**Background**

Water, food and pharmaceutical laboratories titrate dozens of samples a day, and change reagent several times. They need an automatic bench titrator: a piston burette that doses reagent into a stirred beaker while an electrode follows the reaction. It comes with an exchangeable reagent unit, a keypad, and a magnetic stirrer with a stand.

**Goals**

- Dose 20 mL per fill, in steps of 2.5 µL or finer, within 25 s, and within 0.2 % of the full volume.
- Work against 1 bar of back pressure. The piston drive is rated for 150 N.
- Stir a 250 mL beaker (70 mm wide, 95 mm high) at up to 1,500 rpm.
- Change reagent without tools. Any unit fits any base, and comes off with a pull of 50 N at most.

**Constraints**

- Volume: 2,000 a year.
- All three devices stand side by side on 500 mm of bench, 320 mm deep, not counting plugs and leads. Height is 550 mm, tubing included.
- Mass: 7 kg at most, without liquids.
- The stirrer with its stand must not tip at 10 degrees.
- 115 or 230 V mains through an IEC C14 inlet, 15 W in normal dosing. Safety to IEC 61010-1.
- Room at 10 to 40 °C, with splashes of acid and alkali. A leak must be seen, and must not reach mains parts.
- It takes one-litre GL 45 bottles (96 mm square), M6 tube nipples and 12 mm electrodes, and talks over RS-232.
- The maker is an instrument firm with its own assembly and test rooms. Its suppliers cover machining, sheet metal, plastics, castings, rubber, glass, springs, finishing, printing and electronics.

# The design

**What the dose asks of the drive**

1. *Cylinder: 70 mm stroke, 19.073 mm bore.* That is 285.7 mm² × 70 mm = 20 mL. One bar gives 29 N. The sealing lips should drag with about 17 N, still to be measured, so I plan on 60 N for normal dosing. A squat cylinder of 35 mm stroke would save height. With the same screw and encoder it halves the count to 5,000 steps, or 4 µL each, and misses the 2.5 µL.

2. *Screw, gears and motor.* An M10 × 1 spindle rises through a turning bronze nut. Two spur stages, 21:75 and 18:72, reduce 100:7, so a stroke takes 1,000 motor turns. Ten slots in the encoder disc make 10,000 steps of 2 µL. At 3,000 rpm the stroke lasts 20 s.
   - Torque at the nut: 15 mN·m × 14.3 × 0.9 = 0.193 N·m.
   - Thrust at thread friction 0.2: 0.193 N·m / (4.68 mm × 0.265) = 156 N, against the 150 N asked.
   - At friction 0.15 it is 199 N, and at the motor bridge's current limit 199 × 1.25/0.75 = 330 N. The structure is sized for that.
   - The thread's slope of 0.034 is far below its friction, so it locks itself and needs no brake.

3. *Thrust path.* Two 6802 bearings carry the nut in a 12 mm aluminium head. A steel retainer holds them from below with four M3 screws, 83 N each at 330 N. The crosspiece slides on two 8 mm rods and keeps the spindle from turning. Every fill runs 0.3 mm past zero and back, which takes up the play before dosing.

**Where a litre of reagent stands**

4. *The bottle stands on the exchange unit, behind the cylinder.* Beside the base, its 96 mm would widen the row from 433 to 529 mm, over the 500 allowed. On top it costs height: the highest fitting stands at 439 mm.

5. *The unit slides on from the front.* Screws would need a tool. Instead, runners pass under the flange of an aluminium docking plate, and sprung noses click into its neck. Two 4.95 mm guide bolts enter a 5 mm hole and a slot, which allows 0.5 mm of pitch error to either side. They take the piston's thrust, so the latch need not. The ball on the piston stem slides into a cross bore of the drive's rod in the same push. After 1 mm of stroke that rod stands in the unit's floor and locks the unit on.

**Keeping liquid where it belongs**

6. *Stopcock.* A PTFE disc with a curved channel turns 120 degrees against a PPSU face with three ports. Six disc springs press them together with 300 N. Even with pressure under all 208 mm² of the disc's land, it lifts only at 1.4 MPa, so it should hold 13 bar. The drive at its limit makes (330 − 17) / 285.7 = 1.1 MPa, or 11 bar. Turning takes 300 N × 0.1 × (7 + 6) mm = 0.39 N·m, and the gear motor gives 0.6.

7. *Glass held by a spring.* A wave spring presses nipple and cylinder down with 90 N, set by 3 mm. Warming by 20 K lengthens the shield by 0.18 mm more than the glass, which costs about 5 N. A rigid clamp would have to crush or let go by that much.

8. *Leaks drain onto the bench.* The pocket in the docking plate holds under 45 mL, and the bottle holds a litre. A closed tray would overflow unseen. The loose PP tray therefore empties through a 12 mm pipe and the base's floor. A gutter on the cover's rear leads spills away from the mains side. All mains terminals lie in a flame-retardant box on the rear panel.

**Stirring and holding**

9. *Magnetic drive through a closed top.* Two 10 × 5 mm magnets turn 1 mm under the 2.5 mm top. A 20 mm bar at 1,500 rpm needs about 1,000 × 25² × 0.02⁵ / 2π = 0.3 mN·m. The motor gives 1.5, and is driven up to 1,900 rpm.

10. *Ballast in the stirrer.* The 428 mm stand rod screws to the stirrer's own tray. That tray is 3 mm steel, with its feet at the very edge. The mass limit leaves room for it. A cocking catch holds the electrode holder on the rod, and a collar sets its lowest point. Without an upper stop the holder could slide off the rod's top and drop with a glass electrode and a wet tip in it. A stop ring, which snaps into a groove 67 mm below the top, therefore ends its lift. The electrode then hangs 58 mm above the beaker's rim.

**Boards and leads**

11. A 22 VA isolating transformer feeds 12 V for the motors, 9 V for the stirrer and 5 V for the logic. The measuring board floats behind its own shield, so that an earthed sample does not load the electrode. Electrode, keypad and stirrer sockets have bores of 9, 12 and 6 mm, so no plug fits another's. Clips hold the light barriers' leads on the floor, and a tie holds the piston motor's leads on its can, clear of the encoder disc. The reagent's tubes run outside in free arches.

**How 2,000 a year are made**

- Shells and unit body: moulded glass-filled PBT, 2.5 mm walls with draft. Slides form the side openings.
- Keypad shells, keys, knobs and lever: moulded ABS. Parts we make for the reagent's path: PP, PTFE or PPSU.
- Chassis, panels, brackets and runners: laser-cut, bent where needed. No press tool is needed at this volume.
- Drive head, docking plate, guide block, foot plate and crosspiece: milled aluminium. The drive head's bearing, rod and motor seats are bored in one set-up.
- Spindle, rods, bolts, posts, piston and stopcock parts: turned. Gears are hobbed, and the coil springs of latch and catch are wound to drawing.
- Bought: motors, bearings, disc and wave springs, glass cylinder, bottle, electrode, transformer, display, sockets, seals and screws.
- A 5 mm aluminium arm with an 8.5 mm hole is screwed under the base.

**Putting it together, and taking it apart**

1. Fit bearings, shims, nut and lock ring to the head, then the retainer, whose screw heads would bar the spanner.
2. Add motors, gears, spindle, rods and switches. Slide each switch until it trips with the coupling at fill or at dose.
3. Mount drive, boards, transformer and rear panel on the chassis. The transformer's leads are threaded through the mains guard before they are connected. The guard then goes over all its wires before the panel is screwed on.
4. Lower the chassis into the housing. Add pipe, posts, cover and docking plate. The display's lead has a 200 mm loop, so the cover can be lifted for service.
5. Build the exchange unit and slide it on, then add bottle and tubes. The stopcock comes apart for cleaning after its tubes and one ring are unscrewed.
6. Build keypad and stirrer, add rod, collar, holder and, last, the stop ring, and plug both in. Test earth and insulation, set the piston's zero from the keypad, and weigh doses of water.

**Check against the brief**

| Target | Verdict |
|---|---|
| 20 mL, steps of 2.5 µL | Met: 2 µL |
| Within 25 s | Met: 20 s |
| Within 0.2 % | To be tested; a bore held within 0.01 mm accounts for 0.1 % |
| 1 bar, 150 N | 1 bar: met, at about 46 N. 150 N: 156 N by calculation at friction 0.2, to be tested |
| 1,500 rpm, 250 mL beaker | Speed met: 1,900 rpm; the bar's hold to be tested |
| Tool-free change, 50 N | No tools: met; pull estimated at 40 N for the latch and 5 N for friction under a full bottle, to be tested |
| Any unit fits any base | Designed for 0.5 mm of pitch error and 0.8 degrees of tilt; to be tested |
| 500 mm of bench | Met: 433 mm, and about 490 mm while the holder is swung fully right. The keypad stands 27 mm from the base for that; at 47 mm the row would reach 510 mm, and miss by about 10 mm |
| 320 mm deep | Met: 287 mm, from the label holder to the exchange unit's rear |
| 550 mm high | About 495 mm with tubing; to be tested with the holder fully raised |
| 7 kg | Met: estimated 5.5 kg, and no more than about 6.2 |
| No tipping at 10 degrees | Estimated 12 degrees at worst; to be tested |
| 15 W | About 8 W on the 12 V rail in normal dosing; mains input to be tested. A blocked tip briefly takes 13.5 W there, and more from the mains |
| 115 or 230 V | Met: tapped transformer with a selector |
| IEC 61010-1 | To be tested |
| 10 to 40 °C, splashes of acid and alkali | To be tested. Alkali attacks the bare aluminium of docking plate and guide block, and strong acid the acetal of cylinder foot and stopcock ring: these need a coating or another material first |
| Leaks seen, mains dry | Provided for; to be tested with a spill |
| Bottle, nipples, electrode, inlet | Met: 116 mm cup for a bottle 112 mm across its corners, GL 45 cap, M6 ports, 12.5 mm electrode sockets, C14 |
| RS-232 | Socket and lead provided; to be tested |
| 2,000 a year | The processes above suit it; suppliers' capacity and our hours for assembly and test are still to be worked out |

**Trade-offs I accept, and one point still open**

- Above (90 − 17) / 285.7 = 0.26 MPa, or 2.6 bar, the glass lifts by up to 0.8 mm, and that dose is wrong. This stays open: the controller reports a blocked tip only at about 6 bar, and that limit must come down before release.
- No sensor reports the last millimetre of docking.
- The measuring inputs are not isolated from one another.
- A stop key ends a run; there is no separate emergency button.

design.py (build123d, millimetres) builds the pieces and their assembly, and ends with product, the parts list, where each made piece names the folder of its shop programs. Its other words: bodies: what moves as one, the first standing still; joins: how the copies of a body hold; joints: a tree, each at 0 in the pose drawn; after: joints that move first; holds_by: the pair that keeps a setting, or hand, or load; stops: copies that meet at the end of a range; couples: gears, screws, belts and cables; followers: pushed along until they touch; springs: their two ends; cables: drawn only; order: each copy with the way it comes from, and how far; show: about six seconds of the product at work; bends: pressed aside as the other moves; carries: the load of its use; yearly: how many are made in a year; spec: the ratings, loads, sizes and flows of such a product; turn: leaves its place by turning; drives: what moves each axis; tools: tool points with their payload. Part 1 of 6:

FILE: design.py
"""Bench titrator: base with piston burette drive, exchange unit, keypad and magnetic stirrer with stand."""

import math
from functools import cache

from build123d import *


WALL = 2.5  # moulded shells
DRAFT = 0.6  # degrees, on deep walls
SHUT_DRAFT = 3  # degrees, on the edges of openings in which a mould's halves shut on each other
CORNER_R, ROOT_R = 1.2, 0.7  # inside corners of mouldings: between walls; at ribs, bosses and thin walls
EDGE = 0.3  # broken edge of turned pieces
FILM = 0.3  # key films
BOARD = 1.6  # circuit boards
CLEAR_M3, CLEAR_M4 = 3.4, 4.5
CLINCH_HOLE = {3: 4.2, 4: 5.4}  # sheet holes for self-clinching nuts and standoffs

# Base
BASE_W, BASE_D, DECK_Z = 151, 228, 150  # the width at the console's lower rim
FOOT_H, FOOT_BOSS_D, RUBBER_H = 10, 20, 6  # each rubber foot stands under a dished boss of the floor
FEET = [(x, y) for x in (-62, 62) for y in (28, 196)]
SPRUE_AT = (0, 105)  # one more dish, through which the moulding is filled
SEAM_Z, CHEEK_Z, CHEEK_Y = 128, 58, 22  # the cover's rim runs along the side, then down round the console's cheek
COVER_PROUD = 0.5  # of the housing's sides, at the seam
CONSOLE_Y, CONSOLE_TILT, CONSOLE_L = 1, 18, 88
CONSOLE_WAVE = [(-76, 88), (-55, 95.5), (-35, 99), (-12, 95), (22, 88)]  # lower edge: x, and the way down the slope
CONSOLE_BORDER = 1.5
WINDOW_W, WINDOW_H, WINDOW_S = 96, 18.5, 25.5
WINDOW_T, WINDOW_LEDGE, WINDOW_PLAY = 1.5, 2, 0.25  # the pane lies in a rebate under the film
KEY, KEY_R, KEY_PLAY, KEY_PROUD, KEY_STEM, KEY_TRAVEL = 13.6, 2, 0.25, 1.7, 6.5, 0.4
KEY_BEVEL = (3.6, 0.9)  # along the far edge of each key: wide and deep
CONSOLE_KEYS = [(x, -61) for x in (-36, 0, 36)]
KEY_FLOAT, TACT_TRAVEL = 0.5, 0.25  # all keys rest on their switches or domes, with play under the shell
CONSOLE_LAMPS, LIGHT_PIPE_HOLE = [(x, -47.5) for x in (-18, 18)], 3.1
CONTRAST_AT, CONTRAST_D, CONTRAST_DEEP = (63.5, -4.5), 14, 4.5
RATE_X, RATE_Z = 43, 34
POT_HOLE, POT_TAB, POT_SHAFT, POT_FLAT, POT_SWEEP = 7.3, 7.8, 6, 4.5, 300  # 16 mm potentiometer with a 6 mm D shaft
KNOB_D, KNOB_H, KNOB_CAP_D, KNOB_CAP_SEAT, KNOB_HUB_Z, KNOB_GAP = 17, 16.5, 13.5, 15, 4.5, 1
TICKS, TICK_R, TICK_L = 10, 12.5, 3
REAR_OPENING_W, REAR_OPENING_Z = 129, 22
EAVE_W, EAVE_OUT, EAVE_H, EAVE_FALL = 144, 8, 6, 1.5  # a gutter over the rear panel leads spills to the left, away from the mains
VENTS = [(x, 170) for x in range(-32, 49, 8)]  # under the transformer
ARM_Y, ARM_T, ARM_FROM, ARM_TO, ARM_ROOT_W, ARM_TIP_W, ARM_HOLES = 124, 5, 20, 154, 48, 30, [(134, 8.5), (112, CLEAR_M4)]
ARM_FOOT_AT, ARM_FOOT_D = (ARM_HOLES[1][0], ARM_Y), 12  # a rubber foot under the screw head
ARM_SCREWS = [(30, ARM_Y), (58, ARM_Y)]

# Chassis and rear panel
CHASSIS_T, CHASSIS_Z, CHASSIS_W, CHASSIS_TOP = 1, 17, 140, 124
CHASSIS_FRONT, CHASSIS_RIGHT_FRONT, CHASSIS_REAR, CHASSIS_FLANGE = 22, 134, 222.5, 14
CHASSIS_RELIEF, CHASSIS_FLANGE_Z = 4, 24
BEND_R = 1
PANEL_T, PANEL_Z, PANEL_W = 1.5, (18, 134), (139, 142)  # it widens upward with the housing, and its top stands behind the cover's rim
PANEL_SCREWS = [(u, z) for u in (-61, 61) for z in (32, 116)]  # u runs to the right as seen from behind
INLET_AT, INLET_CUT = (-38, 50), (27.5, 47.5)  # IEC 60320 C14 with switch and fuse
SELECTOR_AT, SELECTOR_CUT = (-38, 93), (20, 13)
GUARD_U, GUARD_Z, GUARD_DEEP, GUARD_WALL, GUARD_BOSS = (-55, -21), (24, 102.5), 39.5, 1.5, 9  # no mains wire leaves this box, even if it comes off its tag
GUARD_SCREWS, GUARD_ENTRY, GUARD_SLOT = [(-50.5, 80), (-25.5, 80)], (-27, 50), (42, 3, 33)  # the slot's height, least width and length
INPUTS_AT = [(38, 110), (21, 110), (4, 110)]
SCREENS_AT = [(u + 4, z) for u, z in INPUTS_AT]  # the reference electrodes' leads
KEYPAD_SOCKET_AT, STIRRER_SOCKET_AT = (6, 44), (-24, 110)
ELECTRODE_PORT, KEYPAD_PORT, STIRRER_PORT = (12, 9), (16, 12), (9, 6)  # thread and bore of the round sockets: no plug fits another's
BANANA_HOLE, BANANA_PITCH = 6.2, 19  # 4 mm sockets for a double plug
TEMPERATURE_AT, RECORDER_AT = [(12 + k * BANANA_PITCH, 91) for k in (0, 1)], [(21 + k * BANANA_PITCH, 29) for k in (0, 1)]
EARTH_SOCKET_AT, EARTH_STUD_AT = (-14, 32), (-14, 62)
REMOTE_AT, REMOTE_SIZE = (24, 65), (47, 42.5, 38.4)  # D-sub 25, IEC 60807-3: screw pitch, cut-out, shell
SERIAL_AT, SERIAL_SIZE = (36, 46), (25, 20.5, 17.9)  # D-sub 9, RS-232
DSUB_CUT_H, DSUB_SLOT, JACK_THREAD = 11.4, 3.1, (2.845, 0.635)  # 4-40 UNC
PANEL_VENTS = [(u, 123.5) for u in (-6, 16, 38)]
TRANSFORMER_AT, TRANSFORMER_PITCH, SLEEVE_LEAD = (14, 160), 64, (6, 5)  # its primary leads run in a sleeve into the guard
TRANSFORMER_SCREWS = [(TRANSFORMER_AT[0] + s * TRANSFORMER_PITCH / 2, TRANSFORMER_AT[1]) for s in (-1, 1)]
LOOM_Y, LOOM_D, CLIP_REACH, CLIP_T = 113, 7, 10, 1.2  # two P-clips hold the light barriers' leads on the floor, clear of the encoder disc
CLIP_SCREWS = [(x, LOOM_Y + CLIP_REACH) for x in (-10, 41)]
TIE_Z, TIE_SIZE = 78, (3.6, 1)  # a tie holds the piston motor's leads on its can

# Circuit boards: size, screw holes and plugs from the lower left corner
STANDOFF_L, BOARD_HOLE, BOARD_R = 8, 3.2, 2
MAIN_SIZE, MAIN_CORNER = (150, 90), (34, 28)
MAIN_HOLES = [(x, y) for x in (5, 75, 145) for y in (5, 85)]
MAIN_PLUGS = {"rate": (20, 10), "valve motor": (36, 10), "bottom": (60, 24), "top": (90, 10), "encoder": (106, 10), "piston motor": (122, 10),
              "display": (16, 62), "fill": (34, 80), "dose": (48, 80), "supply": (96, 80), "stirrer": (114, 80), "measure": (132, 84),
              "remote": (132, 60), "serial": (138, 47), "keypad": (136, 34), "recorder": (138, 21)}
SUPPLY_SIZE, SUPPLY_CORNER = (62, 50), (200, 70)
SUPPLY_HOLES = [(x, y) for x in (4.5, 57.5) for y in (4.5, 45.5)]
SUPPLY_PLUGS = {"ac": (25, 5.5), "out": (42, 44.5)}
MEASURE_SIZE, MEASURE_CORNER, MEASURE_POST, SHIELD_POST, SHIELD_T, SHIELD_SKIRT = (68, 46), (-53, 76), 20, 12, 0.8, 11
MEASURE_HOLES = [(x, y) for x in (5, 63) for y in (5, 41)]
MEASURE_PLUGS = {"bus": (46, 6)}
DISPLAY_SIZE, DISPLAY_CORNER, DISPLAY_POST = (138, 77), (-69, -76), 15
DISPLAY_POSTS = [(-64.5, -26), (64.5, -26), (-18, -71), (18, -71)]  # on the console's face
DISPLAY_PLUG, CODE_PLUGS = (-46, -50), [(x, -9) for x in (-38, -25, -12)]
LCD_SIZE, LCD_PITCH, LCD_HEADER_X = (118, 36), (113, 31), -50  # 2 x 24 character module
LCD_POSTS = [(sx * LCD_PITCH[0] / 2, sy * LCD_PITCH[1] / 2 - WINDOW_S) for sx in (-1, 1) for sy in (-1, 1)]

# Piston drive
PISTON_Y, VALVE_Y = 85, 34
STROKE, VOLUME = 70, 20000  # 20 mL
BORE = round(2 * math.sqrt(VOLUME / STROKE / math.pi), 3)  # one stroke doses exactly that
UNDERRUN, TOP_TRIP, OVERRUN = 1.5, 1.5, 2.5  # the hard stop below zero; the upper barrier and the hard stop beyond the stroke
SPINDLE_D, LEAD = 10, 1
FAST_MODULE, MOTOR_TEETH, LAY_WHEEL_TEETH = 0.5, 21, 75
SLOW_MODULE, LAY_PINION_TEETH, NUT_TEETH = 0.7, 18, 72
BACKLASH, ENCODER_SLOTS = 0.05, 10  # 1,000 motor turns and 10,000 steps a stroke
LAY_AT = (0, PISTON_Y + SLOW_MODULE * (LAY_PINION_TEETH + NUT_TEETH) / 2)
MOTOR_AT = (FAST_MODULE * (MOTOR_TEETH + LAY_WHEEL_TEETH) / 2, LAY_AT[1])
MOTOR_D, MOTOR_L, MOTOR_BOSS, MOTOR_SHAFT = 28, 46, 12, 3
MOTOR_SCREWS = [(MOTOR_AT[0], MOTOR_AT[1] + s * 10) for s in (-1, 1)]
HEAD_Z, HEAD_T, HEAD_W, NOSE_T, NOSE_END = 113, 12, 90, 4, 59
HEAD_TOP = HEAD_Z + HEAD_T
HEAD_PLAN = [(-15, 18), (15, 18), (31, 30), (31, 52), (HEAD_W / 2, 68), (HEAD_W / 2, 135), (-HEAD_W / 2, 135), (-HEAD_W / 2, 68), (-31, 52), (-31, 30)]
BEARING_BORE, BEARING_D, BEARING_W, BEARING_LIP = 15, 24, 5, 21.5  # 6802
OUTER_SHIM, INNER_SHIM = 0.2, 0.15  # the lock ring clamps the inner rings on the thinner shim; the difference takes out the pair's play
BEARING_NIP = 0.3  # the outer rings stand proud of the head by more than their tolerance, so the retainer always clamps them
BEARING_Z = HEAD_Z - BEARING_NIP
BEARING_SEAT = 2 * BEARING_W + OUTER_SHIM - BEARING_NIP
RETAINER_D, RETAINER_T = 40, 1.5
RETAINER_SCREWS = [(16 * math.cos(math.radians(a)), 16 * math.sin(math.radians(a))) for a in (45, 135, 225, 315)]
GUIDES, GUIDE_D, GUIDE_SOCKET, GUIDE_BUSH_D, BUSH_FLANGE = [(-25, PISTON_Y), (25, PISTON_Y)], 8, 2.5, 12, 2
FOOT_PLATE_Z, FOOT_PLATE_SIZE = CHASSIS_Z + CHASSIS_T, (66, 24, 6)
FOOT_PLATE_SCREWS = [(-10, PISTON_Y), (10, PISTON_Y)]
CROSS_SIZE, FLAG_SIZE = (66, 18, 10), (7, 2)
CROSS_Z = FOOT_PLATE_Z + FOOT_PLATE_SIZE[2] + UNDERRUN
GUIDE_Z = FOOT_PLATE_Z + FOOT_PLATE_SIZE[2] - GUIDE_SOCKET
GUIDE_L = HEAD_Z + GUIDE_SOCKET - GUIDE_Z
STOP_CLIP_Z = CROSS_Z + CROSS_SIZE[2] + BUSH_FLANGE + STROKE + OVERRUN
POSTS, POST_L = [(x, y) for x in (-31, 31) for y in (97, 129)], 20
POST_D, POST_BORE, POST_PILOT_D, POST_PILOT_L = 9, 4.3, 7, 2  # the posts reach through the cover, and locate the docking plate on the head
NUT_Z, LAY_WHEEL_Z, NUT_WHEEL_Z, WHEEL_T = BEARING_Z - 4, HEAD_TOP + 3, HEAD_TOP + 9, 5
ROD_Z, ROD_D, ROD_L, ROD_PIN_Z = 142, 12, 30, 5
BALL_D, BALL_NECK, BALL_Z = 6, 3.6, 167.5  # the end of the piston stem
HOOK_BORE, HOOK_MOUTH, HOOK_SLIT = BALL_D + 0.03, 10, 4.4  # it slides into this cross bore of the rod, whose mouth draws it 2 up or down
TAKE_UP = 0.3  # every fill runs so far past zero and back, before the stopcock turns to dose: that takes up thread, hook and dock
ENCODER_Z, ENCODER_D, ENCODER_T = 53, 32, 0.5
FORK_PITCH, FORK_LEAD_HOLE, BRACKET_T = 19, 6, 1.5
ZERO_RUN = 2  # the lower barrier trips so far above zero; the count from there is set from the keypad, against a gauge on the docking plate
END_FORKS = [(PISTON_Y, CROSS_Z + ZERO_RUN), (PISTON_Y, CROSS_Z + CROSS_SIZE[2] + STROKE + TOP_TRIP)]  # y and z on the sensor bracket
BRACKET_SCREWS, BRACKET_HOLE = [(75, HEAD_Z + HEAD_T / 2), (116, HEAD_Z + HEAD_T / 2)], (7, 9)  # M3: thread and drill
DOCK_Y, DOCK_L, DOCK_W, DOCK_T, DOCK_NECK_W, DOCK_NECK_H = 72, 150, 82, 10, 74, 6.4
DOCK_RAMP, DOCK_RAMP_D = (10, 2), 12  # lead-in under the flange's front: length and rise, and the width of its cutter
DRIP_TRAY, DRIP_TRAY_Y = (50, 120, 7), 156  # the pocket in the plate's top
LINER_T, LINER_PLAY, LINER_RIM = 1.2, 0.3, 2  # a loose PP tray lines it, and keeps reagent off the aluminium
LEAK_AT, PIPE_D, PIPE_BORE = (-18, 142.5), 12, 10  # the tray drains through the base onto the bench, where a leak is seen
PIPE_Z, PIPE_TOP, SPIGOT_Z = FOOT_H + WALL, DECK_Z - WALL - 0.5, DECK_Z - 7
BOLTS, BOLT_D, BOLT_PLAY, BOLT_MOUTH = [(x, 156) for x in (-20, 20)], 5, 0.05, 6.4  # x and z of the guide bolts, which take the piston's thrust
BOLT_HOLE, BOLT_FLOAT = 12, 0.5  # the left bolt enters a round hole, the right one a slot with this room to either side
BOLT_SEAT, BOLT_COLLAR, BOLT_RECESS = 12, (6, 1.5), (6.2, 1.8)  # pressed in down to its collar, which is sunk in the block
BOLT_LAND, BOLT_POINT = 3.5, (3, 7.5)  # only the short land bears, so the unit may tilt by 0.8 degrees; the point's diameter and length
ROD_HOLE, ROD_COLLAR_D, ROD_COLLAR_TOP = ROD_D + 1, 16, DECK_Z + DOCK_T + 2  # the cover's collar stands above any spill
RUNNER_PLAY = 0.4  # beside the plate's neck
LATCH_Y, LATCH_R, LATCH_CATCH, LATCH_FLANK, LATCH_DRAW, FINGER_W, FINGER_L, FINGER_SLIT = 150, 3, 0.8, 30, 1, 2, 48, 2.5
LATCH_X = DOCK_NECK_W / 2 - LATCH_CATCH + LATCH_R
# At home each nose is still LATCH_DRAW short of its notch's floor, and its spring presses it on the front flank with 15 N: the pair pulls the unit onto its stop with 10 N.
DOCK_NOTCHES = [(s * (LATCH_X - LATCH_DRAW * math.sin(math.radians(LATCH_FLANK))), LATCH_Y + LATCH_DRAW * math.cos(math.radians(LATCH_FLANK))) for s in (-1, 1)]
LATCH_SPRING = {"wire": 0.8, "outer": 6, "active_coils": 7, "free_length": 15.6, "fitted_length": 11.5}
LATCH_SPRING_X, LATCH_WINDOW, LATCH_TONGUE = DOCK_W / 2 + 2.5, 7, (2, 4)  # the spring lies in a window of the runner, on a tongue at each end: long and wide

# Stopcock drive
VALVE_SWING, FILL_ANGLE = 120, -30
GEARBOX_BOSS, GEARBOX_SHAFT = 16, 6
GEARBOX_SCREWS = [(11 * math.cos(math.radians(a)), VALVE_Y + 11 * math.sin(math.radians(a))) for a in (45, 135, 225, 315)]
COUPLING_Z, COUPLING_L, COUPLING_D, COUPLING_SCREW_Z, COUPLING_SLOT = HEAD_Z + NOSE_T + 1.5, 40, 16, 7.5, 5.5
COUPLING_FLARE, COUPLING_COLLAR_H, COUPLING_SEAL = (1.5, 4), 1.8, (15.7, 24, 1)  # the slot's mouth, a side and long; a rubber washer runs on the cover's collar
CAM_R, CAM_T, CAM_LOBE_R, CAM_LIFT, CAM_LEAD = 9, 4, 1.5, 3.1, 10  # with the ports in line, a roller stands CAM_LEAD ahead of a corner of the lobe
CAM_LOBE_AT = CAM_R + CAM_LIFT - CAM_LOBE_R
CAM_CORNERS = (CAM_LEAD + VALVE_SWING, 180 - CAM_LEAD)  # at fill; the rollers stand left and right
SWITCH_PITCH, SWITCH_T, SWITCH_HINGE, SWITCH_PLUNGER_X, SWITCH_SLOPE = 9.5, 6.4, (-8.6, 7.6), -2.5, 12.5  # subminiature switch with a roller lever
ROLLER_D, ROLLER_AT, SWITCH_TRIP, SWITCH_STOP = 4.8, (16, 3.4), 7.5, 10.5  # the lever trips after 2 mm at the roller; the lobe presses it 0.6 further
SWITCH_SLOT, SWITCH_ADJUST, NUT_STRIP = 2.5, 1.2, (16, 6, 2)  # each switch is slid in its slots until it trips with the ports in line, whatever its own 0.8 either way
CAM_PITCH = CAM_LOBE_AT * math.cos(math.radians(CAM_LEAD)) + math.sqrt((CAM_LOBE_R + ROLLER_D / 2) ** 2 - (CAM_LOBE_AT * math.sin(math.radians(CAM_LEAD))) ** 2)
BLADE_T, BLADE_POINT = 3, (0.6, 1)  # the point, a side and long

# Exchange unit
UNIT_Z, UNIT_W, UNIT_FRONT, UNIT_REAR, UNIT_CROWN = 152, 144, 9, 252, 1.3
UNIT_DECK = [(4, 151), (22, 166), (45, 181), (85, 199), (134, 210.5), (185, 214), (258, 209)]  # y and z along the side
UNIT_STEP, UNIT_STEP_DEEP = [(50, 152), (82, 167), (130, 184.5), (177, 193), (212, 193), (253, 187)], 0.6  # the sides are set back under this curve
COLUMN_R, COLUMN_Y, COLUMN_L = 19.5, 19, 12
WEB_TOP = [(-6, 263), (25, 276), (58, 288), (100, 299), (142, 303.5)]
WEB_T, WEB_R, WEB_REAR, WEB_REAR_W, WEB_HOLE = 3.2, 1.5, 136, 87, 48.5
BOTTLE_Y, CUP_Z, CUP_R, COLLAR_Z = 178, 188.5, 58, 243
SEAT_Z, SEAT_TOP, SEAT_D = 186, 208, 51
SEAT_THREAD, SEAT_PITCH, SEAT_BORE = 45, 1.5, 48
LOCK_TUBE_Z, LOCK_TUBE_TOP, LOCK_TUBE_D = ROD_Z + ROD_L + 1, SEAT_Z + 2.7, 16.6  # the rod enters it after 1 mm of stroke, and locks the unit on
GUTTER, DRAIN_AT, DRAIN_D = (36, 1.5), (0, PISTON_Y + 15.5), 3.2  # what passes the piston runs off here into the drip tray
STORE_AT, STORE_HOLE, STORE_TOPS = [(-53, 108), (53, 108)], 18, (270, 298)
STORE_FOOT_D, STORE_PEG_D = 16.4, 6  # the peg stands in the runner
VALVE_BOSS_D, VALVE_BOSS_Z, VALVE_BORE, VALVE_FLOOR, VALVE_TOP = 31, 270, 25.6, 283.5, 315.5
SLIP_WASHER = (8.1, 16, 0.5)  # PTFE, between the lever and its bush
SUMP_Z, BUSH_BOSS_D, BUSH_BOSS_Z = VALVE_FLOOR - 1.5, GUIDE_BUSH_D + 5, VALVE_FLOOR - 11  # a gutter round the bush takes what the stopcock weeps
SUMP_DRAIN_AT, SUMP_TUBE, SUMP_CLIP_AT = (10.4, VALVE_Y), (3, 4), (14, PISTON_Y + 15.5, 168)  # a tube leads it down the column, to a clip over the drip tray
LEVER_Z, LEVER_H, LEVER_D, LEVER_REACH = VALVE_FLOOR + BUSH_FLANGE + SLIP_WASHER[2], 10, 23.6, 25
POINTER_W, POINTER_H, POINTER_PROUD = 6, 6, 0.4
LEVER_STOP = 2.7  # the window's edges stop the lever 3 degrees past fill and dose
SPRING_Z, SPRING_WASHER = LEVER_Z + 4, (8.4, 16, 1.6)
DISC_SPRING, DISC_FREE, DISC_FITTED, DISCS = (8.2, 16, 0.6), 1.05, 0.8, 6  # DIN 2093 B 16 in series, 300 N on the rotor
ROTOR_Z = SPRING_Z + 2 * SPRING_WASHER[2] + DISCS * DISC_FITTED
ROTOR_T, ROTOR_D, ROTOR_SLOT, CHANNEL_W, CHANNEL_DEEP = 6, 24.6, 4, 2.5, 1.5
ROTOR_LAND = (9, 19, 0.5)  # only this ring bears on the stator, at 18 bar, and is tight to 13 bar
ROTOR_SKIRT, SKIRT_GAP = (22.6, 2.4), 0.4  # bore and depth: it sheds drips past the springs, and dips into a groove of the lever
STATOR_Z, STATOR_TOP, STATOR_FLANGE, STATOR_NECK = ROTOR_Z + ROTOR_T, 319, 25, 22.4
STATOR_H = STATOR_TOP - STATOR_Z
RING_THREAD, RING_PITCH, RING_THREAD_L, RING_HOLE = 27, 1, 7, (8.5, 10)  # the ring that holds the stator down; its hole, tapped and drilled
RING_KEY_HOLES, RING_KEY_HOLE = [(-13.4, 0), (13.4, 0)], (2, 2.5)  # for a pin spanner
PORT_R, PORT_D, PORT_ANGLES = 7, 2, (90, 210, 330)  # cylinder, bottle, tip
PORTS = [(PORT_R * math.cos(math.radians(a)), PORT_R * math.sin(math.radians(a))) for a in PORT_ANGLES]
NIPPLE_THREAD, NIPPLE_DEEP, NIPPLE_HEAD = 6, 8.5, 12  # M6 tube nipples
STATOR_PIN_Z, STATOR_PIN_L, STATOR_PIN_REACH = STATOR_Z + 2.3, 6, 13.7  # one pin in a keyway clocks the stator
SHAFT_Z, SHAFT_D = COUPLING_Z + COUPLING_L - COUPLING_SLOT + 0.5, 8
SHAFT_L = ROTOR_Z + ROTOR_SLOT - 0.5 - SHAFT_Z
SHAFT_BLADES = (6, SHAFT_Z + SHAFT_L - LEVER_Z)
SHAFT_BEARING_Z, SHAFT_BEARING_T, SHAFT_BEARING_SCREWS = 161, 3, [(-26, VALVE_Y), (26, VALVE_Y)]
SHAFT_FLOAT = 0.3  # the shaft's lower end follows the coupling by so much
RUNNER_Z, RUNNER_T, RUNNER_X, RUNNER_Y, RUNNER_SCREWS = 154.5, 1.5, (DOCK_NECK_W / 2 + RUNNER_PLAY, 62), (73, 215), [(50, 82), (50, 190)]
RIB_X, RIB_PAD, RIB_RELIEF, RIB_RAMP = 29.5, (186, 204), 0.3, (12, 3)  # the ribs bear on the plate only at their pads; the guide bolts carry the front
GUIDE_BLOCK, GUIDE_ARCH = (72, 16, 12), (27, 8)  # it carries the guide bolts, passes over the coupling and stops on the plate's front
GUIDE_BLOCK_SCREWS = [(x, DOCK_Y - GUIDE_BLOCK[1] / 2) for x in (-30, 30)]
CODE_AT, CODE = [(x, 50) for x in (-59, -50, -41)], (1, 0, 1)  # three places for magnets, south pole down, tell five cylinders apart; this is 20 mL
CHIP_AT, CHIP_D = (50, 56), 16.4
INSERT_W, INSERT_H, INSERT_T, INSERT_PEGS, PEG_D = 32, 69, 1.5, (14, 48), 4
PEG_FLOAT = 0.5  # the insert's lower peg enters a round hole, the upper one a slot with this room up and down
TAG_Z, TAG_SIZE = 252, (14, 9)
LABEL_Z, LABEL_H, LABEL_FROM, LABEL_TO, LABEL_ANGLE = 298, 15, 11, -67, 7
CYLINDER_FOOT_H, GLASS_Z, GLASS_D, GLASS_NECK_D, GLASS_NECK_Z = 5, SEAT_Z + 4, 24, 8, 330
O_RING_Z = (7.5, 12.5)
SHIELD_Z, SHIELD_D, SHIELD_TOP, SHIELD_BOSS_TOP, SHIELD_WALL = SEAT_Z + CYLINDER_FOOT_H, 45, 335, 341, 2.2  # it is screwed down on the cylinder's foot
SHIELD_SHOULDER, SHIELD_NECK_D, SHIELD_RIB = 314, 39.5, (42.4, 8, 2)  # the rib across its top: long, wide, proud
CYLINDER_NIPPLE_Z, CYLINDER_NIPPLE_L = GLASS_NECK_Z - 6, 24
WAVE_SPRING, WAVE_FREE, NIPPLE_LIFT = (12, 16, 6), 9, 0.8  # it holds nipple and glass down with 90 N, warm or cold; a blocked tip lifts them to a stop
PISTON_Z, PISTON_H, CORE_D, CORE_H = 226, 14, 16.8, 11.5
SKIRT_BORE, SKIRT_D, BEAD_D, BEAD_H = 17, 18.4, 16, 1.2  # the piston's thin skirt is clear of core and glass; pushed on warm, its bead snaps under the core
LIPS_Z, LIP_W, LIP_SQUEEZE = (4, 8.5), 0.6, 0.06  # two lips, each pressed out by an O-ring: about 17 N of drag
LIP_RING, LIP_GROOVE = (14, 1.5), (14.4, 2)
STEM_Z, STEM_D = BALL_Z - BALL_D / 2, 8
DRIP_COLLAR_Z, DRIP_COLLAR_D, DRIP_COLLAR_H = LOCK_TUBE_TOP + UNDERRUN + 0.3, 18.4, 4  # it sheds drips into the gutter, steadies the stem and stops a loose piston
BOTTLE_W, BOTTLE_R, BOTTLE_H, GL45 = 96, 29, 221.5, 45
CAP_D, CAP_H, CAP_FLUTES, CAP_HOLE = 54, 25, 12, 34
BOTTLE_TOP = CUP_Z + BOTTLE_H
CAP_INSERT_FLANGE, CAP_INSERT_H, CAP_TUBE_X, CAP_TUBE_H, CAP_VENT_X, CAP_VENT_D, CAP_VENT_H = 2, 7, 10, 17, -6.5, 17.5, 20
SGJ_D, SGJ_ANGLE = 14.5, 2.86  # ground joint 14 of ISO 383, 1 : 10
CLIP_Z, CLIP_H = BOTTLE_TOP + CAP_INSERT_H + 1.5, 11
TUBE_D = 5

# Keypad
KEYPAD_AT, KEYPAD_TURN, KEYPAD_SLOPE, KEYPAD_FRONT_H = (-136.5, 0), 3, 5.6, 12
KEYPAD_W, KEYPAD_L, KEYPAD_BULGE, KEYPAD_SEAM, KEYPAD_FOOT = 68, 175, 5, (6, 14), 1.5
KEYPAD_KEYS = [(x, y) for y in (19, 43, 61, 79, 97, 115, 140) for x in (-18, 0, 18)]
KEYPAD_SCREWS = [(x, y) for y in (31, 156) for x in (-24, 24)]
KEYPAD_PROPS = [(0, 70), (0, 106)]  # under the board
KEYPAD_FEET = [(x, y) for y in (15, 168) for x in (-24, 24)]
DOME_H, KEYPAD_BOARD_SIZE, KEYPAD_BOARD_CORNER, KEYPAD_PLUG = 0.5, (58, 154), (-29, 10), (0, 127.5)
KEYPAD_BOARD_DEEP = KEY_FLOAT + KEY_STEM + DOME_H
CORD_D, GROMMET_NECK, CORD_GRIP = 4, 6.5, (4.4, 3)  # jaws and clamp squeeze a cord to this width and height
KEYPAD_JAWS, JAW_W, JAW_T = (167, 171.5), 12, 1.6  # two pairs of ribs, which the shells' screws close on the cord

# Stirrer and stand, from the middle of the stirrer's front
STIRRER_X, STIRRER_W, STIRRER_D, STIRRER_Z, STIRRER_TOP, STIRRER_KNEE, STIRRER_BROW = 208, 90, 96, 2, 76, 58, 12
STIR_Y, PLATFORM_D, PLATFORM_H = 56, 78, 2
STIRRER_ROUND, STIRRER_CHAMFER = 40, 2.5  # the rear follows the platform
STAND_Y, STAND_D, STAND_TOP, LUG_W = 128, 10, 434, 36
FRONT_W, FRONT_TOP, FRONT_Y = 75, 56, 1.5
SPEED_AT, TOGGLE_AT, LAMP_AT = (15, 32), (-27, 26), (-27, 40)
STRIP_SIZE = (76, 11)
TRAY_Z, TRAY_T, TRAY_BEND_R = 3, 3, 3  # the tray is the stand's ballast
TRAY_TOP = TRAY_Z + TRAY_T
STIRRER_POSTS, STIRRER_POST_L = [(x, y) for x in (-33, 33) for y in (28, 66)], 50
STIRRER_FEET = [(s * x, y) for x, y in ((37, 13), (31, 74.5), (10, 138)) for s in (-1, 1)]  # at the tray's very edge
MOTOR_PLATE_Z, MOTOR_PLATE_T = TRAY_TOP + STIRRER_POST_L, 1.5
YOKE_Z, YOKE_H, YOKE_D, STIR_MAGNET, STIR_MAGNET_PITCH, STIR_MAGNET_SEAT = 59, 11.5, 30, (10, 5), 18, 1
SPEED_BOARD_SIZE, SPEED_BOARD_CORNER = (54, 56), (-27, 24)
SPEED_BOARD_HOLES = [(x, y) for x in (4.5, 49.5) for y in (4.5, 51.5)]
SPEED_PLUGS = {"switch": (14, 5), "lamp": (25, 5), "knob": (38, 5), "supply": (15, 51), "motor": (38, 51)}
STIRRER_CORD_AT, LUG_REAR = (-9, 11), STAND_Y + LUG_W / 2  # x and z in the lug's rear wall
CLAMP_AT, CLAMP_PITCH, CLAMP_H = (-3, 102), 14, 5  # the cord's clamp on the tray
CLAMP_SCREWS = [(CLAMP_AT[0] + s * CLAMP_PITCH / 2, CLAMP_AT[1]) for s in (-1, 1)]
BEAKER_D, BEAKER_H, BEAKER_Z, BEAKER_WALL, BAR_SIZE = 70, 95, STIRRER_TOP + PLATFORM_H, 1.8, (6, 20)
COLLAR_AT_Z, COLLAR_D, COLLAR_H, COLLAR_TURN = 147, 18, 15, -110
HOLDER_Z, HOLDER_H, HOLDER_ARM_H, HOLDER_W, HOLDER_NOSE = 275, 55, 15, 19.4, 3
HOLDER_DROP, HOLDER_LIFT, HOLDER_SWIVEL = COLLAR_AT_Z + COLLAR_H - HOLDER_Z, 37, 90  # the stop collar ends the drop, the stop ring the lift
STOP_RING, STOP_RING_Z = (9, 18.8, 1.1), HOLDER_Z + HOLDER_LIFT + HOLDER_H  # DIN 6799, 9: groove, outside and thickness
ELECTRODE_SOCKETS, TIP_SOCKETS = [(x, y) for y in (-92, -76) for x in (9, -9)], [(-10, -62), (10, -62)]
ELECTRODE_D, ELECTRODE_SHOULDER, ELECTRODE_Z, ELECTRODE_TOP, TIP_D, TIP_HEAD, TIP_STEM_L = 12, 13.5, 194, 368, 6, (9, 13), 71
ELECTRODE_NECK_D, SLIT_W, SLEEVE_TOP, TIP_CONE = 9.5, 10.2, 105, (3.4, 8)  # lifted by its head's length, the electrode leaves sideways through the slit
CATCH_T, CATCH_W, CATCH_PIVOT, CATCH_COCK, CATCH_L, CATCH_REAR, CATCH_SPRING_Y, TROUGH_DEEP = 4, 15, 8.5, 3, 46, 3, -34, 6
CATCH_SPRING = {"wire": 0.6, "outer": 6, "active_coils": 4, "free_length": 12, "fitted_length": 9}
SPRING_PEG_D, SPRING_PEG_H, SPRING_PEG_TAPER = 5.1, 2, 6  # the spring's end coil is pushed onto it, and stays when the catch falls open off the rod

UP, DOWN = (Align.CENTER, Align.CENTER, Align.MIN), (Align.CENTER, Align.CENTER, Align.MAX)
CUT = Mode.SUBTRACT
FLIP = Rot(180, 0, 0)


def sin(degrees):
    return math.sin(math.radians(degrees))


def cos(degrees):
    return math.cos(math.radians(degrees))


def tan(degrees):
    return math.tan(math.radians(degrees))


def base_half_width(z):
    """Half the housing's width at height z: widest at the seam."""
    return BASE_W / 2 - COVER_PROUD - (SEAM_Z - CHEEK_Z + SEAM_Z - z) * tan(DRAFT)


CONSOLE = Plane((0, CONSOLE_Y, DECK_Z), (1, 0, 0), (0, -cos(CONSOLE_TILT), sin(CONSOLE_TILT)))
RATE = Plane((RATE_X, (SEAM_Z - RATE_Z) * tan(DRAFT) - (SEAM_Z - CHEEK_Z) * tan(DRAFT), RATE_Z), (1, 0, 0), (0, -cos(DRAFT), -sin(DRAFT)))
REAR = Plane((0, CHASSIS_REAR + PANEL_T, 0), (-1, 0, 0), (0, 1, 0))
BRACKET = Plane.YZ.offset(HEAD_W / 2)
MAIN = Plane((STANDOFF_L - CHASSIS_W / 2, *MAIN_CORNER), (0, 1, 0), (1, 0, 0))
SUPPLY = Plane((CHASSIS_W / 2 - STANDOFF_L, *SUPPLY_CORNER), (0, -1, 0), (-1, 0, 0))
MEASURE = Plane((MEASURE_CORNER[0], CHASSIS_REAR - MEASURE_POST, MEASURE_CORNER[1]), (1, 0, 0), (0, -1, 0))
STIRRER_FRONT = Plane((0, FRONT_Y, 0), (1, 0, 0), (0, -1, 0))
BROW_FROM = Vector(0, (STIRRER_KNEE - STIRRER_Z) * tan(1), STIRRER_KNEE)
BROW_TO = Vector(0, STIRRER_BROW, STIRRER_TOP)
BROW = Plane((BROW_FROM + BROW_TO) / 2, (1, 0, 0), Vector(1, 0, 0).cross(BROW_TO - BROW_FROM))
KEYPAD_BENCH = Plane((0, 0, -KEYPAD_FRONT_H / cos(KEYPAD_SLOPE)), (1, 0, 0), (0, sin(KEYPAD_SLOPE), cos(KEYPAD_SLOPE)))  # as seen from the key face
KEYPAD_JOINT = Plane((0, 0, -KEYPAD_SEAM[0]), (1, 0, 0), (0, KEYPAD_SEAM[1] - KEYPAD_SEAM[0], KEYPAD_L))
MEASURE_SCREWS = [(-MEASURE_CORNER[0] - x, MEASURE_CORNER[1] + y) for x, y in MEASURE_HOLES]
BANANAS_AT = [*TEMPERATURE_AT, *RECORDER_AT, EARTH_SOCKET_AT]
DSUB_SCREWS = [(u + s * size[0] / 2, z) for (u, z), size in ((REMOTE_AT, REMOTE_SIZE), (SERIAL_AT, SERIAL_SIZE)) for s in (-1, 1)]
TICK_ANGLES = [90 - POT_SWEEP / 2 + k * POT_SWEEP / (TICKS - 1) for k in range(TICKS)]
TRIPPED = (Pos(*SWITCH_HINGE) * Rot(0, 0, SWITCH_SLOPE - SWITCH_TRIP) * Pos(*ROLLER_AT)).position
SWITCHES = [Pos(0, VALVE_Y, HEAD_Z + NOSE_T + SWITCH_T / 2) * Rot(0, over, 0) * Rot(0, 0, -90) * Pos(-TRIPPED.X, -TRIPPED.Y - CAM_PITCH, -SWITCH_T / 2) for over in (0, 180)]  # fill, dose
SWITCH_SCREWS = [tuple((at * Pos(s * SWITCH_PITCH / 2, 0)).position)[:2] for at in SWITCHES for s in (-1, 1)]
FORKS = [*(Pos(*at) for at in END_FORKS), Pos(MOTOR_AT[1], ENCODER_Z + ENCODER_T / 2) * Rot(0, 0, 90)]  # bottom, top, encoder
FORK_SCREWS = [tuple((at * Pos(s * FORK_PITCH / 2, 0)).position)[:2] for at in FORKS for s in (-1, 1)]


# Sketches and features that many pieces share

def polygon(points, plane=Plane.XY, r=0):
    area = sum(a[0] * b[1] - a[1] * b[0] for a, b in zip(points, points[1:] + points[:1]))
    with BuildSketch(plane) as sketch:
        Polygon(*(points if area > 0 else points[::-1]), align=None)
        if r:
            fillet(sketch.vertices(), r)
    return sketch.sketch


def rectangle(x0, x1, y0, y1, z=0, r=0):
    return polygon([(x0, y0), (x1, y0), (x1, y1), (x0, y1)], Plane.XY.offset(z), r)


def half_section(points):
    """A round piece's section from its diameters and heights."""
    return polygon([(d / 2, z) for d, z in points], Plane.XZ)


def broken(points, edge=EDGE):
    """The same section with its square outside corners chamfered. It runs outward along the bottom, then up."""
    out = []
    for (d0, z0), (d, z), (d1, z1) in zip(points[-1:] + points, points, points[1:] + points[:1]):
        before, after = Vector((d - d0) / 2, z - z0), Vector((d1 - d) / 2, z1 - z)
        if d and before.cross(after).Z > 0.99 * before.length * after.length and min(before.length, after.length) > 2.2 * edge:
            out += [(round(d + 2 * way.X, 3), round(z + way.Y, 3)) for way in (-before.normalized() * edge, after.normalized() * edge)]
        else:
            out.append((d, z))
    return out


def pegs(points, d, z0, z1, draft=DRAFT, mode=Mode.ADD):
    """Round bosses or cored holes, d across at z0 and narrowing toward z1."""
    end = d - 2 * abs(z1 - z0) * tan(draft)
    with Locations(*[(x, y, min(z0, z1)) for x, y in points]):
        if draft:
            Cone(*((d / 2, end / 2) if z1 > z0 else (end / 2, d / 2)), abs(z1 - z0), align=UP, mode=mode)
        else:
            Cylinder(d / 2, abs(z1 - z0), align=UP, mode=mode)


def rounded_pegs(points, d, z0, z1, r, draft=DRAFT, mode=Mode.ADD):
    """The same, with the edge at z1 rounded."""
    with BuildPart(mode=Mode.PRIVATE) as body:
        pegs(points, d, z0, z1, draft)
        fillet(body.edges().group_by(Axis.Z)[-1 if z1 > z0 else 0], r)
    add(body.part, mode=mode)


def holes(points, d, z0, z1):
    pegs(points, d, z0, z1, 0, CUT)


def drilled(points, d, z0, z1, point=140):
    """Blind holes from z0 to z1, with the drill's point beyond."""
    holes(points, d, z0, z1)
    with Locations(*[Pos(x, y, z1) * Rot(0 if z1 > z0 else 180, 0, 0) for x, y in points]):
        Cone(d / 2, 0, d / 2 / tan(point / 2), align=UP, mode=CUT)


def countersinks(points, d, z, way=1):
    """Seats for ISO 10642 heads of thread d, in a face at z that looks up (1) or down (-1)."""
    with Locations(*[Pos(x, y, z) * Rot(0 if way < 0 else 180, 0, 0) for x, y in points]):
        Cone(1.12 * d, 0.2 * d, 0.92 * d, align=UP, mode=CUT)


def block(x0, x1, y0, y1, z0, z1, draft=DRAFT, r=0, mode=Mode.ADD):
    """A rib, wall or pocket of that plan at z0, narrowing toward z1."""
    lean = abs(z1 - z0) * tan(draft)
    loft([rectangle(x0, x1, y0, y1, z0, r), rectangle(x0 + lean, x1 - lean, y0 + lean, y1 - lean, z1, r and max(r - lean, 0.2))], ruled=True, mode=mode)


def across(points, half, mode=Mode.ADD):
    """An outline of y and z, drawn through to both sides."""
    extrude(polygon(points, Plane.YZ), half, both=True, mode=mode)


def inside_corners(body, core=False):
    """The edges along which two faces meet in a sharp hollow; on a core, those that leave such a hollow in the piece."""
    sides, sign = {}, 1 if core else -1
    for face in body.faces():
        for edge in face.edges():
            normal = face.normal_at(edge @ 0.5)
            sides.setdefault(edge, [normal]).append(normal)
    return ShapeList(edge for edge, (a, *_, b) in sides.items() if a.dot(b) < cos(20) and sign * a.cross(b).dot(edge % 0.5) > 0)


def gear_outline(module, teeth):
    """Involute teeth of 20 degrees, one of them on +x."""
    pitch, base = module * teeth / 2, module * teeth / 2 * cos(20)
    root, tip = pitch - 1.25 * module, pitch + module
    involute = lambda r: math.degrees(math.tan(a := math.acos(min(base / r, 1))) - a)
    half = lambda r: 90 / teeth - math.degrees(BACKLASH / 2 / pitch) + involute(pitch) - involute(r)
    at = lambda r, angle: (r * cos(angle), r * sin(angle))
    edges, step = [], 360 / teeth
    for mid in (k * step for k in range(teeth)):
        rising, falling = ([at(r, mid + s * half(r)) for r in (root, pitch, tip)[::-s]] for s in (-1, 1))
        edges += [Edge.make_three_point_arc(*rising), Edge.make_line(rising[-1], falling[0]), Edge.make_three_point_arc(*falling), Edge.make_line(falling[-1], at(root, mid + step - half(root)))]
    return Face(Wire(edges))


def turned(section):
    with BuildPart() as piece:
        revolve(half_section(section), Axis.Z)
    return piece.part


# Base: housing, console and keys

def seam():
    """The cover's rim along the side, from the rear to the console's face; all above it is cover."""
    corner = CONSOLE.from_local_coords((0, -CONSOLE_L, 0))
    knee = corner.Y + (corner.Z - CHEEK_Z) / tan(CONSOLE_TILT)
    rise = CHEEK_Y + (SEAM_Z - CHEEK_Z) * tan(CONSOLE_TILT)
    return [(BASE_D + 40, SEAM_Z), (rise, SEAM_Z), (CHEEK_Y, CHEEK_Z), (knee, CHEEK_Z), (corner.Y - 60, corner.Z + 60 * tan(CONSOLE_TILT))]


def above_seam():
    with BuildPart() as body:
        across([*seam(), (-90, 200), (BASE_D + 40, 200)], BASE_W)
    return body.part


def rear_opening(y):
    """The rear panel shows here."""
    lean = (SEAM_Z - REAR_OPENING_Z) * tan(SHUT_DRAFT)
    return polygon([(s * (REAR_OPENING_W / 2 + more), z) for s, more, z in ((-1, 0, REAR_OPENING_Z), (1, 0, REAR_OPENING_Z), (1, lean, SEAM_Z), (-1, lean, SEAM_Z))], Plane.XZ.offset(-y))


def housing_block(inset, mode=Mode.ADD):
    half, front = base_half_width(SEAM_Z), (CHEEK_Z - SEAM_Z) * tan(DRAFT)
    block(inset - half, half - inset, front + inset, BASE_D - inset, SEAM_Z, FOOT_H + inset, r=2.7 if inset else 3, mode=mode)


def shelf_outline():
    """The housing's shelf, which closes the underside of the console."""
    under = [tuple(CONSOLE.from_local_coords((0, -s, -deep)))[1:] for s, deep in ((CONSOLE_L, WALL + 0.3), (CONSOLE_L - WALL, WALL + 0.3))]
    down = lambda y, z, to: (to, z - (to - y) * tan(CONSOLE_TILT))
    return [under[0], under[1], down(*under[1], WALL - 0.1), down(*under[0], WALL - 0.1)]


def shelf_cove():
    """Rounds the corner between the shelf's underside and the front wall."""
    (y0, z0), *_, (y1, z1) = shelf_outline()
    wall = lambda z: ((CHEEK_Z - z) * tan(DRAFT), z)
    corner = wall(z1 + (y1 - wall(z1)[0]) / (1 / tan(CONSOLE_TILT) - tan(DRAFT)))
    with BuildSketch(Plane.YZ) as cove:
        Polygon((y0, z0), corner, wall(z1 - WALL), (y1, z1 - WALL), (y1, z1 + 1), align=None)
        fillet(cove.vertices().sort_by_distance((*corner, 0))[0], CORNER_R)
    return cove.sketch


def make_housing():
    half = base_half_width(CHEEK_Z)
    with BuildPart() as housing:
        housing_block(0)
        housing_block(WALL, CUT)
        fillet(inside_corners(housing), CORNER_R)
        add(above_seam(), mode=CUT)
        across(shelf_outline(), half + COVER_PROUD - WALL)
        extrude(shelf_cove(), half - 3.2, both=True)
        pegs([*FEET, SPRUE_AT], FOOT_BOSS_D, FOOT_H, RUBBER_H, 15)
        pegs([*FEET, SPRUE_AT], FOOT_BOSS_D - 2 * WALL + 1.6, FOOT_H + WALL + CORNER_R, RUBBER_H + WALL, 15, CUT)
        pegs(FEET, 9, RUBBER_H + WALL, CHASSIS_Z, 1)
        pegs(ARM_SCREWS, 10, FOOT_H + WALL, CHASSIS_Z, 2)
        pegs([LEAK_AT], PIPE_D + 4, FOOT_H + WALL, CHASSIS_Z - 0.5, 1)  # socket for the drain pipe, and a drip ring under it
        pegs([LEAK_AT], PIPE_BORE + 3, FOOT_H, FOOT_H - 2, 5)
        fillet(inside_corners(housing).filter_by_position(Axis.Z, RUBBER_H, FOOT_H + WALL + 0.1), ROOT_R)
        pegs([LEAK_AT], PIPE_D + 0.3, CHASSIS_Z, PIPE_Z, mode=CUT)
        pegs([LEAK_AT], PIPE_BORE + 0.4, PIPE_Z, FOOT_H - 2, mode=CUT)
        holes(FEET, CLEAR_M3, RUBBER_H, CHASSIS_Z)
        holes(ARM_SCREWS, CLEAR_M4, FOOT_H, CHASSIS_Z)
        for x, y in VENTS:
            block(x - 1.5, x + 1.5, y - 18, y + 18, FOOT_H + WALL, FOOT_H, 3, 1.2, CUT)
        extrude(rear_opening(BASE_D + 1), WALL + 3, mode=CUT)
        with BuildSketch(RATE):
            Circle(POT_HOLE / 2)
            with Locations((POT_TAB, 0)):
                Circle(1.5)
        extrude(amount=-WALL - 0.5, mode=CUT)
        with BuildSketch(RATE):  # scale of the rate knob
            for angle in TICK_ANGLES:
                with Locations(Rot(0, 0, angle) * Pos(TICK_R, 0)):
                    Rectangle(TICK_L, 1)
        extrude(amount=-0.3, mode=CUT)
    return housing.part

def console_outline(border=0, deep=0, half=BASE_W / 2 + 0.5):
    """The console's face, with its wavy lower edge."""
    wave = [(x, border - s) for x, s in CONSOLE_WAVE]
    with BuildSketch(CONSOLE.offset(-deep)) as sketch:
        with BuildLine():
            Spline(*wave, tangents=((1, -0.4), (1, 0)))
            Polyline(wave[-1], (half, wave[-1][1]), (half, -border), (wave[0][0], -border), wave[0])
        make_face()
    return sketch.sketch


def cover_block(inset, low, mode=Mode.ADD):
    """The cover's outer or inner body, down to the height low."""
    grow = (CHEEK_Z - low) * tan(DRAFT)
    half, rear = BASE_W / 2 + grow - inset, BASE_D + (SEAM_Z - low) * tan(DRAFT) - inset
    with BuildPart() as body:
        block(-half, half, -60, rear, low, DECK_Z - inset, r=2.7 if inset else 4)
        split(bisect_by=CONSOLE.offset(-inset), keep=Keep.BOTTOM)
    add(body.part, mode=mode)


def key_opening(plane, places, play=KEY_PLAY):
    with BuildSketch(plane) as sketch:
        with Locations(*places):
            RectangleRounded(KEY + 2 * play, KEY + 2 * play, KEY_R + play)
    return sketch.sketch


def window_opening(plane, play=0):
    with BuildSketch(plane) as sketch:
        with Locations((0, -WINDOW_S)):
            RectangleRounded(WINDOW_W + 2 * play, WINDOW_H + 2 * play, 1.5 + play)
    return sketch.sketch


def window_rebate():
    """Its upper wall is a ramp, since the cover leaves the mould upward."""
    half, more = WINDOW_H / 2, WINDOW_LEDGE + WINDOW_PLAY
    top, bottom = half + more - WINDOW_S, -half - more - WINDOW_S
    with BuildPart() as rebate:
        across([(bottom, 0), (bottom, -WINDOW_T), (top, -WINDOW_T), (top + WINDOW_T / tan(CONSOLE_TILT - 2), 0)], WINDOW_W / 2 + more)
    return CONSOLE * rebate.part


def contrast_slot():
    wheel = CONSOLE.from_local_coords((CONTRAST_AT[0], CONTRAST_DEEP * tan(CONSOLE_TILT), -CONTRAST_DEEP))
    return rectangle(wheel.X - 7, wheel.X + 7, wheel.Y - 2.3, wheel.Y + 2, DECK_Z, 1)


def eave():
    half, floor, top = EAVE_W / 2, SEAM_Z + 2, SEAM_Z + EAVE_H
    with BuildPart() as gutter:
        block(-half, half, BASE_D - 1, BASE_D + EAVE_OUT, SEAM_Z, top, 1)
        with BuildPart(mode=CUT) as channel:
            block(-half - 3, half - 2, BASE_D - 0.1, BASE_D + EAVE_OUT - 2, top, floor, 5)
            extrude(polygon([(-half - 3, floor), (half, floor), (half, floor + EAVE_FALL)], Plane.XZ), 2 * BASE_D, both=True, mode=CUT)
            fillet(channel.edges().filter_by(lambda edge: edge.center().Z < top - 0.1), CORNER_R)
    return gutter.part


def make_console_cover(finished=True):
    with BuildPart(mode=Mode.PRIVATE) as keep:
        add(above_seam())
        extrude(console_outline(deep=-1), -WALL - 1)
    with BuildPart() as cover:
        cover_block(0, 40)
        fillet(cover.faces().sort_by(Axis.Z)[-1].edges().filter_by(lambda e: e.center().Y > 10), 1.5)
        cover_block(WALL, 40, CUT)
        fillet(inside_corners(cover), CORNER_R)
        add(keep.part, mode=Mode.INTERSECT)
        inner = base_half_width(SEAM_Z) - WALL - 0.2
        for x, y in ((side * inner, y) for side in (-1, 1) for y in (70, 120)):  # ribs that find the housing's walls
            x0, x1 = sorted((x, x - math.copysign(3, x)))
            block(x0 - 0.25, x1 + 0.25, y - 0.9, y + 0.9, DECK_Z - 1, SEAM_Z - 3)
            block(x - 1 - COVER_PROUD, x + 1 + COVER_PROUD, y - 0.8, y + 0.8, DECK_Z - 1, SEAM_Z)
        pegs(POSTS, 12, DECK_Z - WALL, HEAD_TOP + POST_L, 2)
        pegs(POSTS, POST_PILOT_D + 0.4, HEAD_TOP + POST_L, DECK_Z, mode=CUT)
        pegs([(0, PISTON_Y)], ROD_COLLAR_D + 0.4, DECK_Z, ROD_COLLAR_TOP)
        pegs([(0, PISTON_Y)], ROD_HOLE + 0.3, DECK_Z - WALL, ROD_COLLAR_TOP, mode=CUT)
        pegs([(0, VALVE_Y)], COUPLING_D + 6, DECK_Z, DECK_Z + COUPLING_COLLAR_H, 5)
        pegs([(0, VALVE_Y)], COUPLING_D + 1.1, DECK_Z - WALL, DECK_Z + COUPLING_COLLAR_H, mode=CUT)
        pegs([LEAK_AT], PIPE_D + 2, DECK_Z, DECK_Z + 2, 5)  # collar for the drip tray's spigot, and a socket for the drain pipe
        pegs([LEAK_AT], PIPE_D + 4.4, DECK_Z - WALL, DECK_Z - 9, 1)
        pegs([LEAK_AT], PIPE_D + 0.4, DECK_Z - 9, DECK_Z - WALL, mode=CUT)
        pegs([LEAK_AT], PIPE_BORE + 0.2, DECK_Z - WALL, DECK_Z + 2, mode=CUT)
        add(eave())
        extrude(contrast_slot(), -WALL, mode=CUT)
        add(window_rebate(), mode=CUT)
        extrude(window_opening(CONSOLE), -WALL, mode=CUT)
        extrude(key_opening(CONSOLE, CONSOLE_KEYS), -WALL, mode=CUT)
        if finished:
            with Locations(CONSOLE):
                holes(CONSOLE_LAMPS, LIGHT_PIPE_HOLE, -WALL, 0)
                holes(DISPLAY_POSTS, CLEAR_M3, -WALL, 0)
                countersinks(DISPLAY_POSTS, 3, 0)
    return cover.part


def make_console_film():
    half = BASE_W / 2 - 0.5 - CONSOLE_BORDER
    with BuildPart() as film:
        extrude(CONSOLE.to_local_coords(console_outline(CONSOLE_BORDER)), FILM)
        extrude(rectangle(-half, half, -2 * CONSOLE_L, 0), FILM, mode=Mode.INTERSECT)
        extrude(window_opening(Plane.XY, -0.5), FILM, mode=CUT)
        extrude(key_opening(Plane.XY, CONSOLE_KEYS), FILM, mode=CUT)
        holes(CONSOLE_LAMPS, 3.2, 0, FILM)
    return film.part


def make_display_window():
    with BuildPart() as window:
        extrude(window_opening(Plane.XY, WINDOW_LEDGE), -WINDOW_T)
    return window.part


@cache
def make_key():
    with BuildPart() as key:
        block(-KEY / 2, KEY / 2, -KEY / 2, KEY / 2, -WALL, KEY_PROUD, 1, KEY_R)
        fillet(key.faces().sort_by(Axis.Z)[-1].edges(), 0.6)
        across([(KEY / 2 - KEY_BEVEL[0], KEY_PROUD), (KEY / 2, KEY_PROUD - KEY_BEVEL[1]), (KEY / 2, KEY_PROUD)], KEY, CUT)
        block(-KEY / 2 - 1, KEY / 2 + 1, -KEY / 2 - 1, KEY / 2 + 1, -WALL, -WALL - 1, 1, KEY_R + 1)
        block(1.3 - KEY / 2, KEY / 2 - 1.3, 1.3 - KEY / 2, KEY / 2 - 1.3, -WALL - 1, KEY_PROUD - 1.5, 1, 1, CUT)
        pegs([(0, 0)], 2.2, KEY_PROUD - 1.5, -KEY_STEM, 1)
    return key.part


def d_bore(z):
    with BuildSketch(Plane.XY.offset(z)) as sketch:
        Circle(POT_SHAFT / 2 + 0.02)
        with Locations((0, POT_FLAT - POT_SHAFT / 2 + 2.02)):
            Rectangle(POT_SHAFT, 4, mode=CUT)
    return sketch.sketch


@cache
def make_knob():
    with BuildPart() as knob:
        pegs([(0, 0)], KNOB_D, 0, KNOB_H, 1.5)
        with PolarLocations(KNOB_D / 2 + 0.3, 20):
            with Locations(Pos(0, 0, 2) * Rot(0, -1.5, 0)):
                Cone(0.75, 0.9, KNOB_H, align=UP, mode=CUT)
        pegs([(0, 0)], KNOB_D - 4, 0, KNOB_CAP_SEAT - 2, 1.5, CUT)
        pegs([(0, 0)], 9.4, KNOB_CAP_SEAT - 2, KNOB_HUB_Z, 1)
        extrude(d_bore(KNOB_HUB_Z), KNOB_CAP_SEAT - 2 - KNOB_HUB_Z, taper=0.5, mode=CUT)
        holes([(0, 0)], KNOB_CAP_D, KNOB_CAP_SEAT, KNOB_H)
    return knob.part


@cache
def make_knob_cap():
    with BuildPart() as cap:
        Cylinder(KNOB_CAP_D / 2 - 0.05, KNOB_H - KNOB_CAP_SEAT, align=UP)
        pegs([(0, 0)], KNOB_CAP_D + 2, KNOB_H - KNOB_CAP_SEAT, KNOB_H - KNOB_CAP_SEAT + 1.2, 10)
        with Locations((0, 4.5, KNOB_H - KNOB_CAP_SEAT + 1.2)):
            Box(1, 4.5, 0.6, mode=CUT)  # pointer
    return cap.part
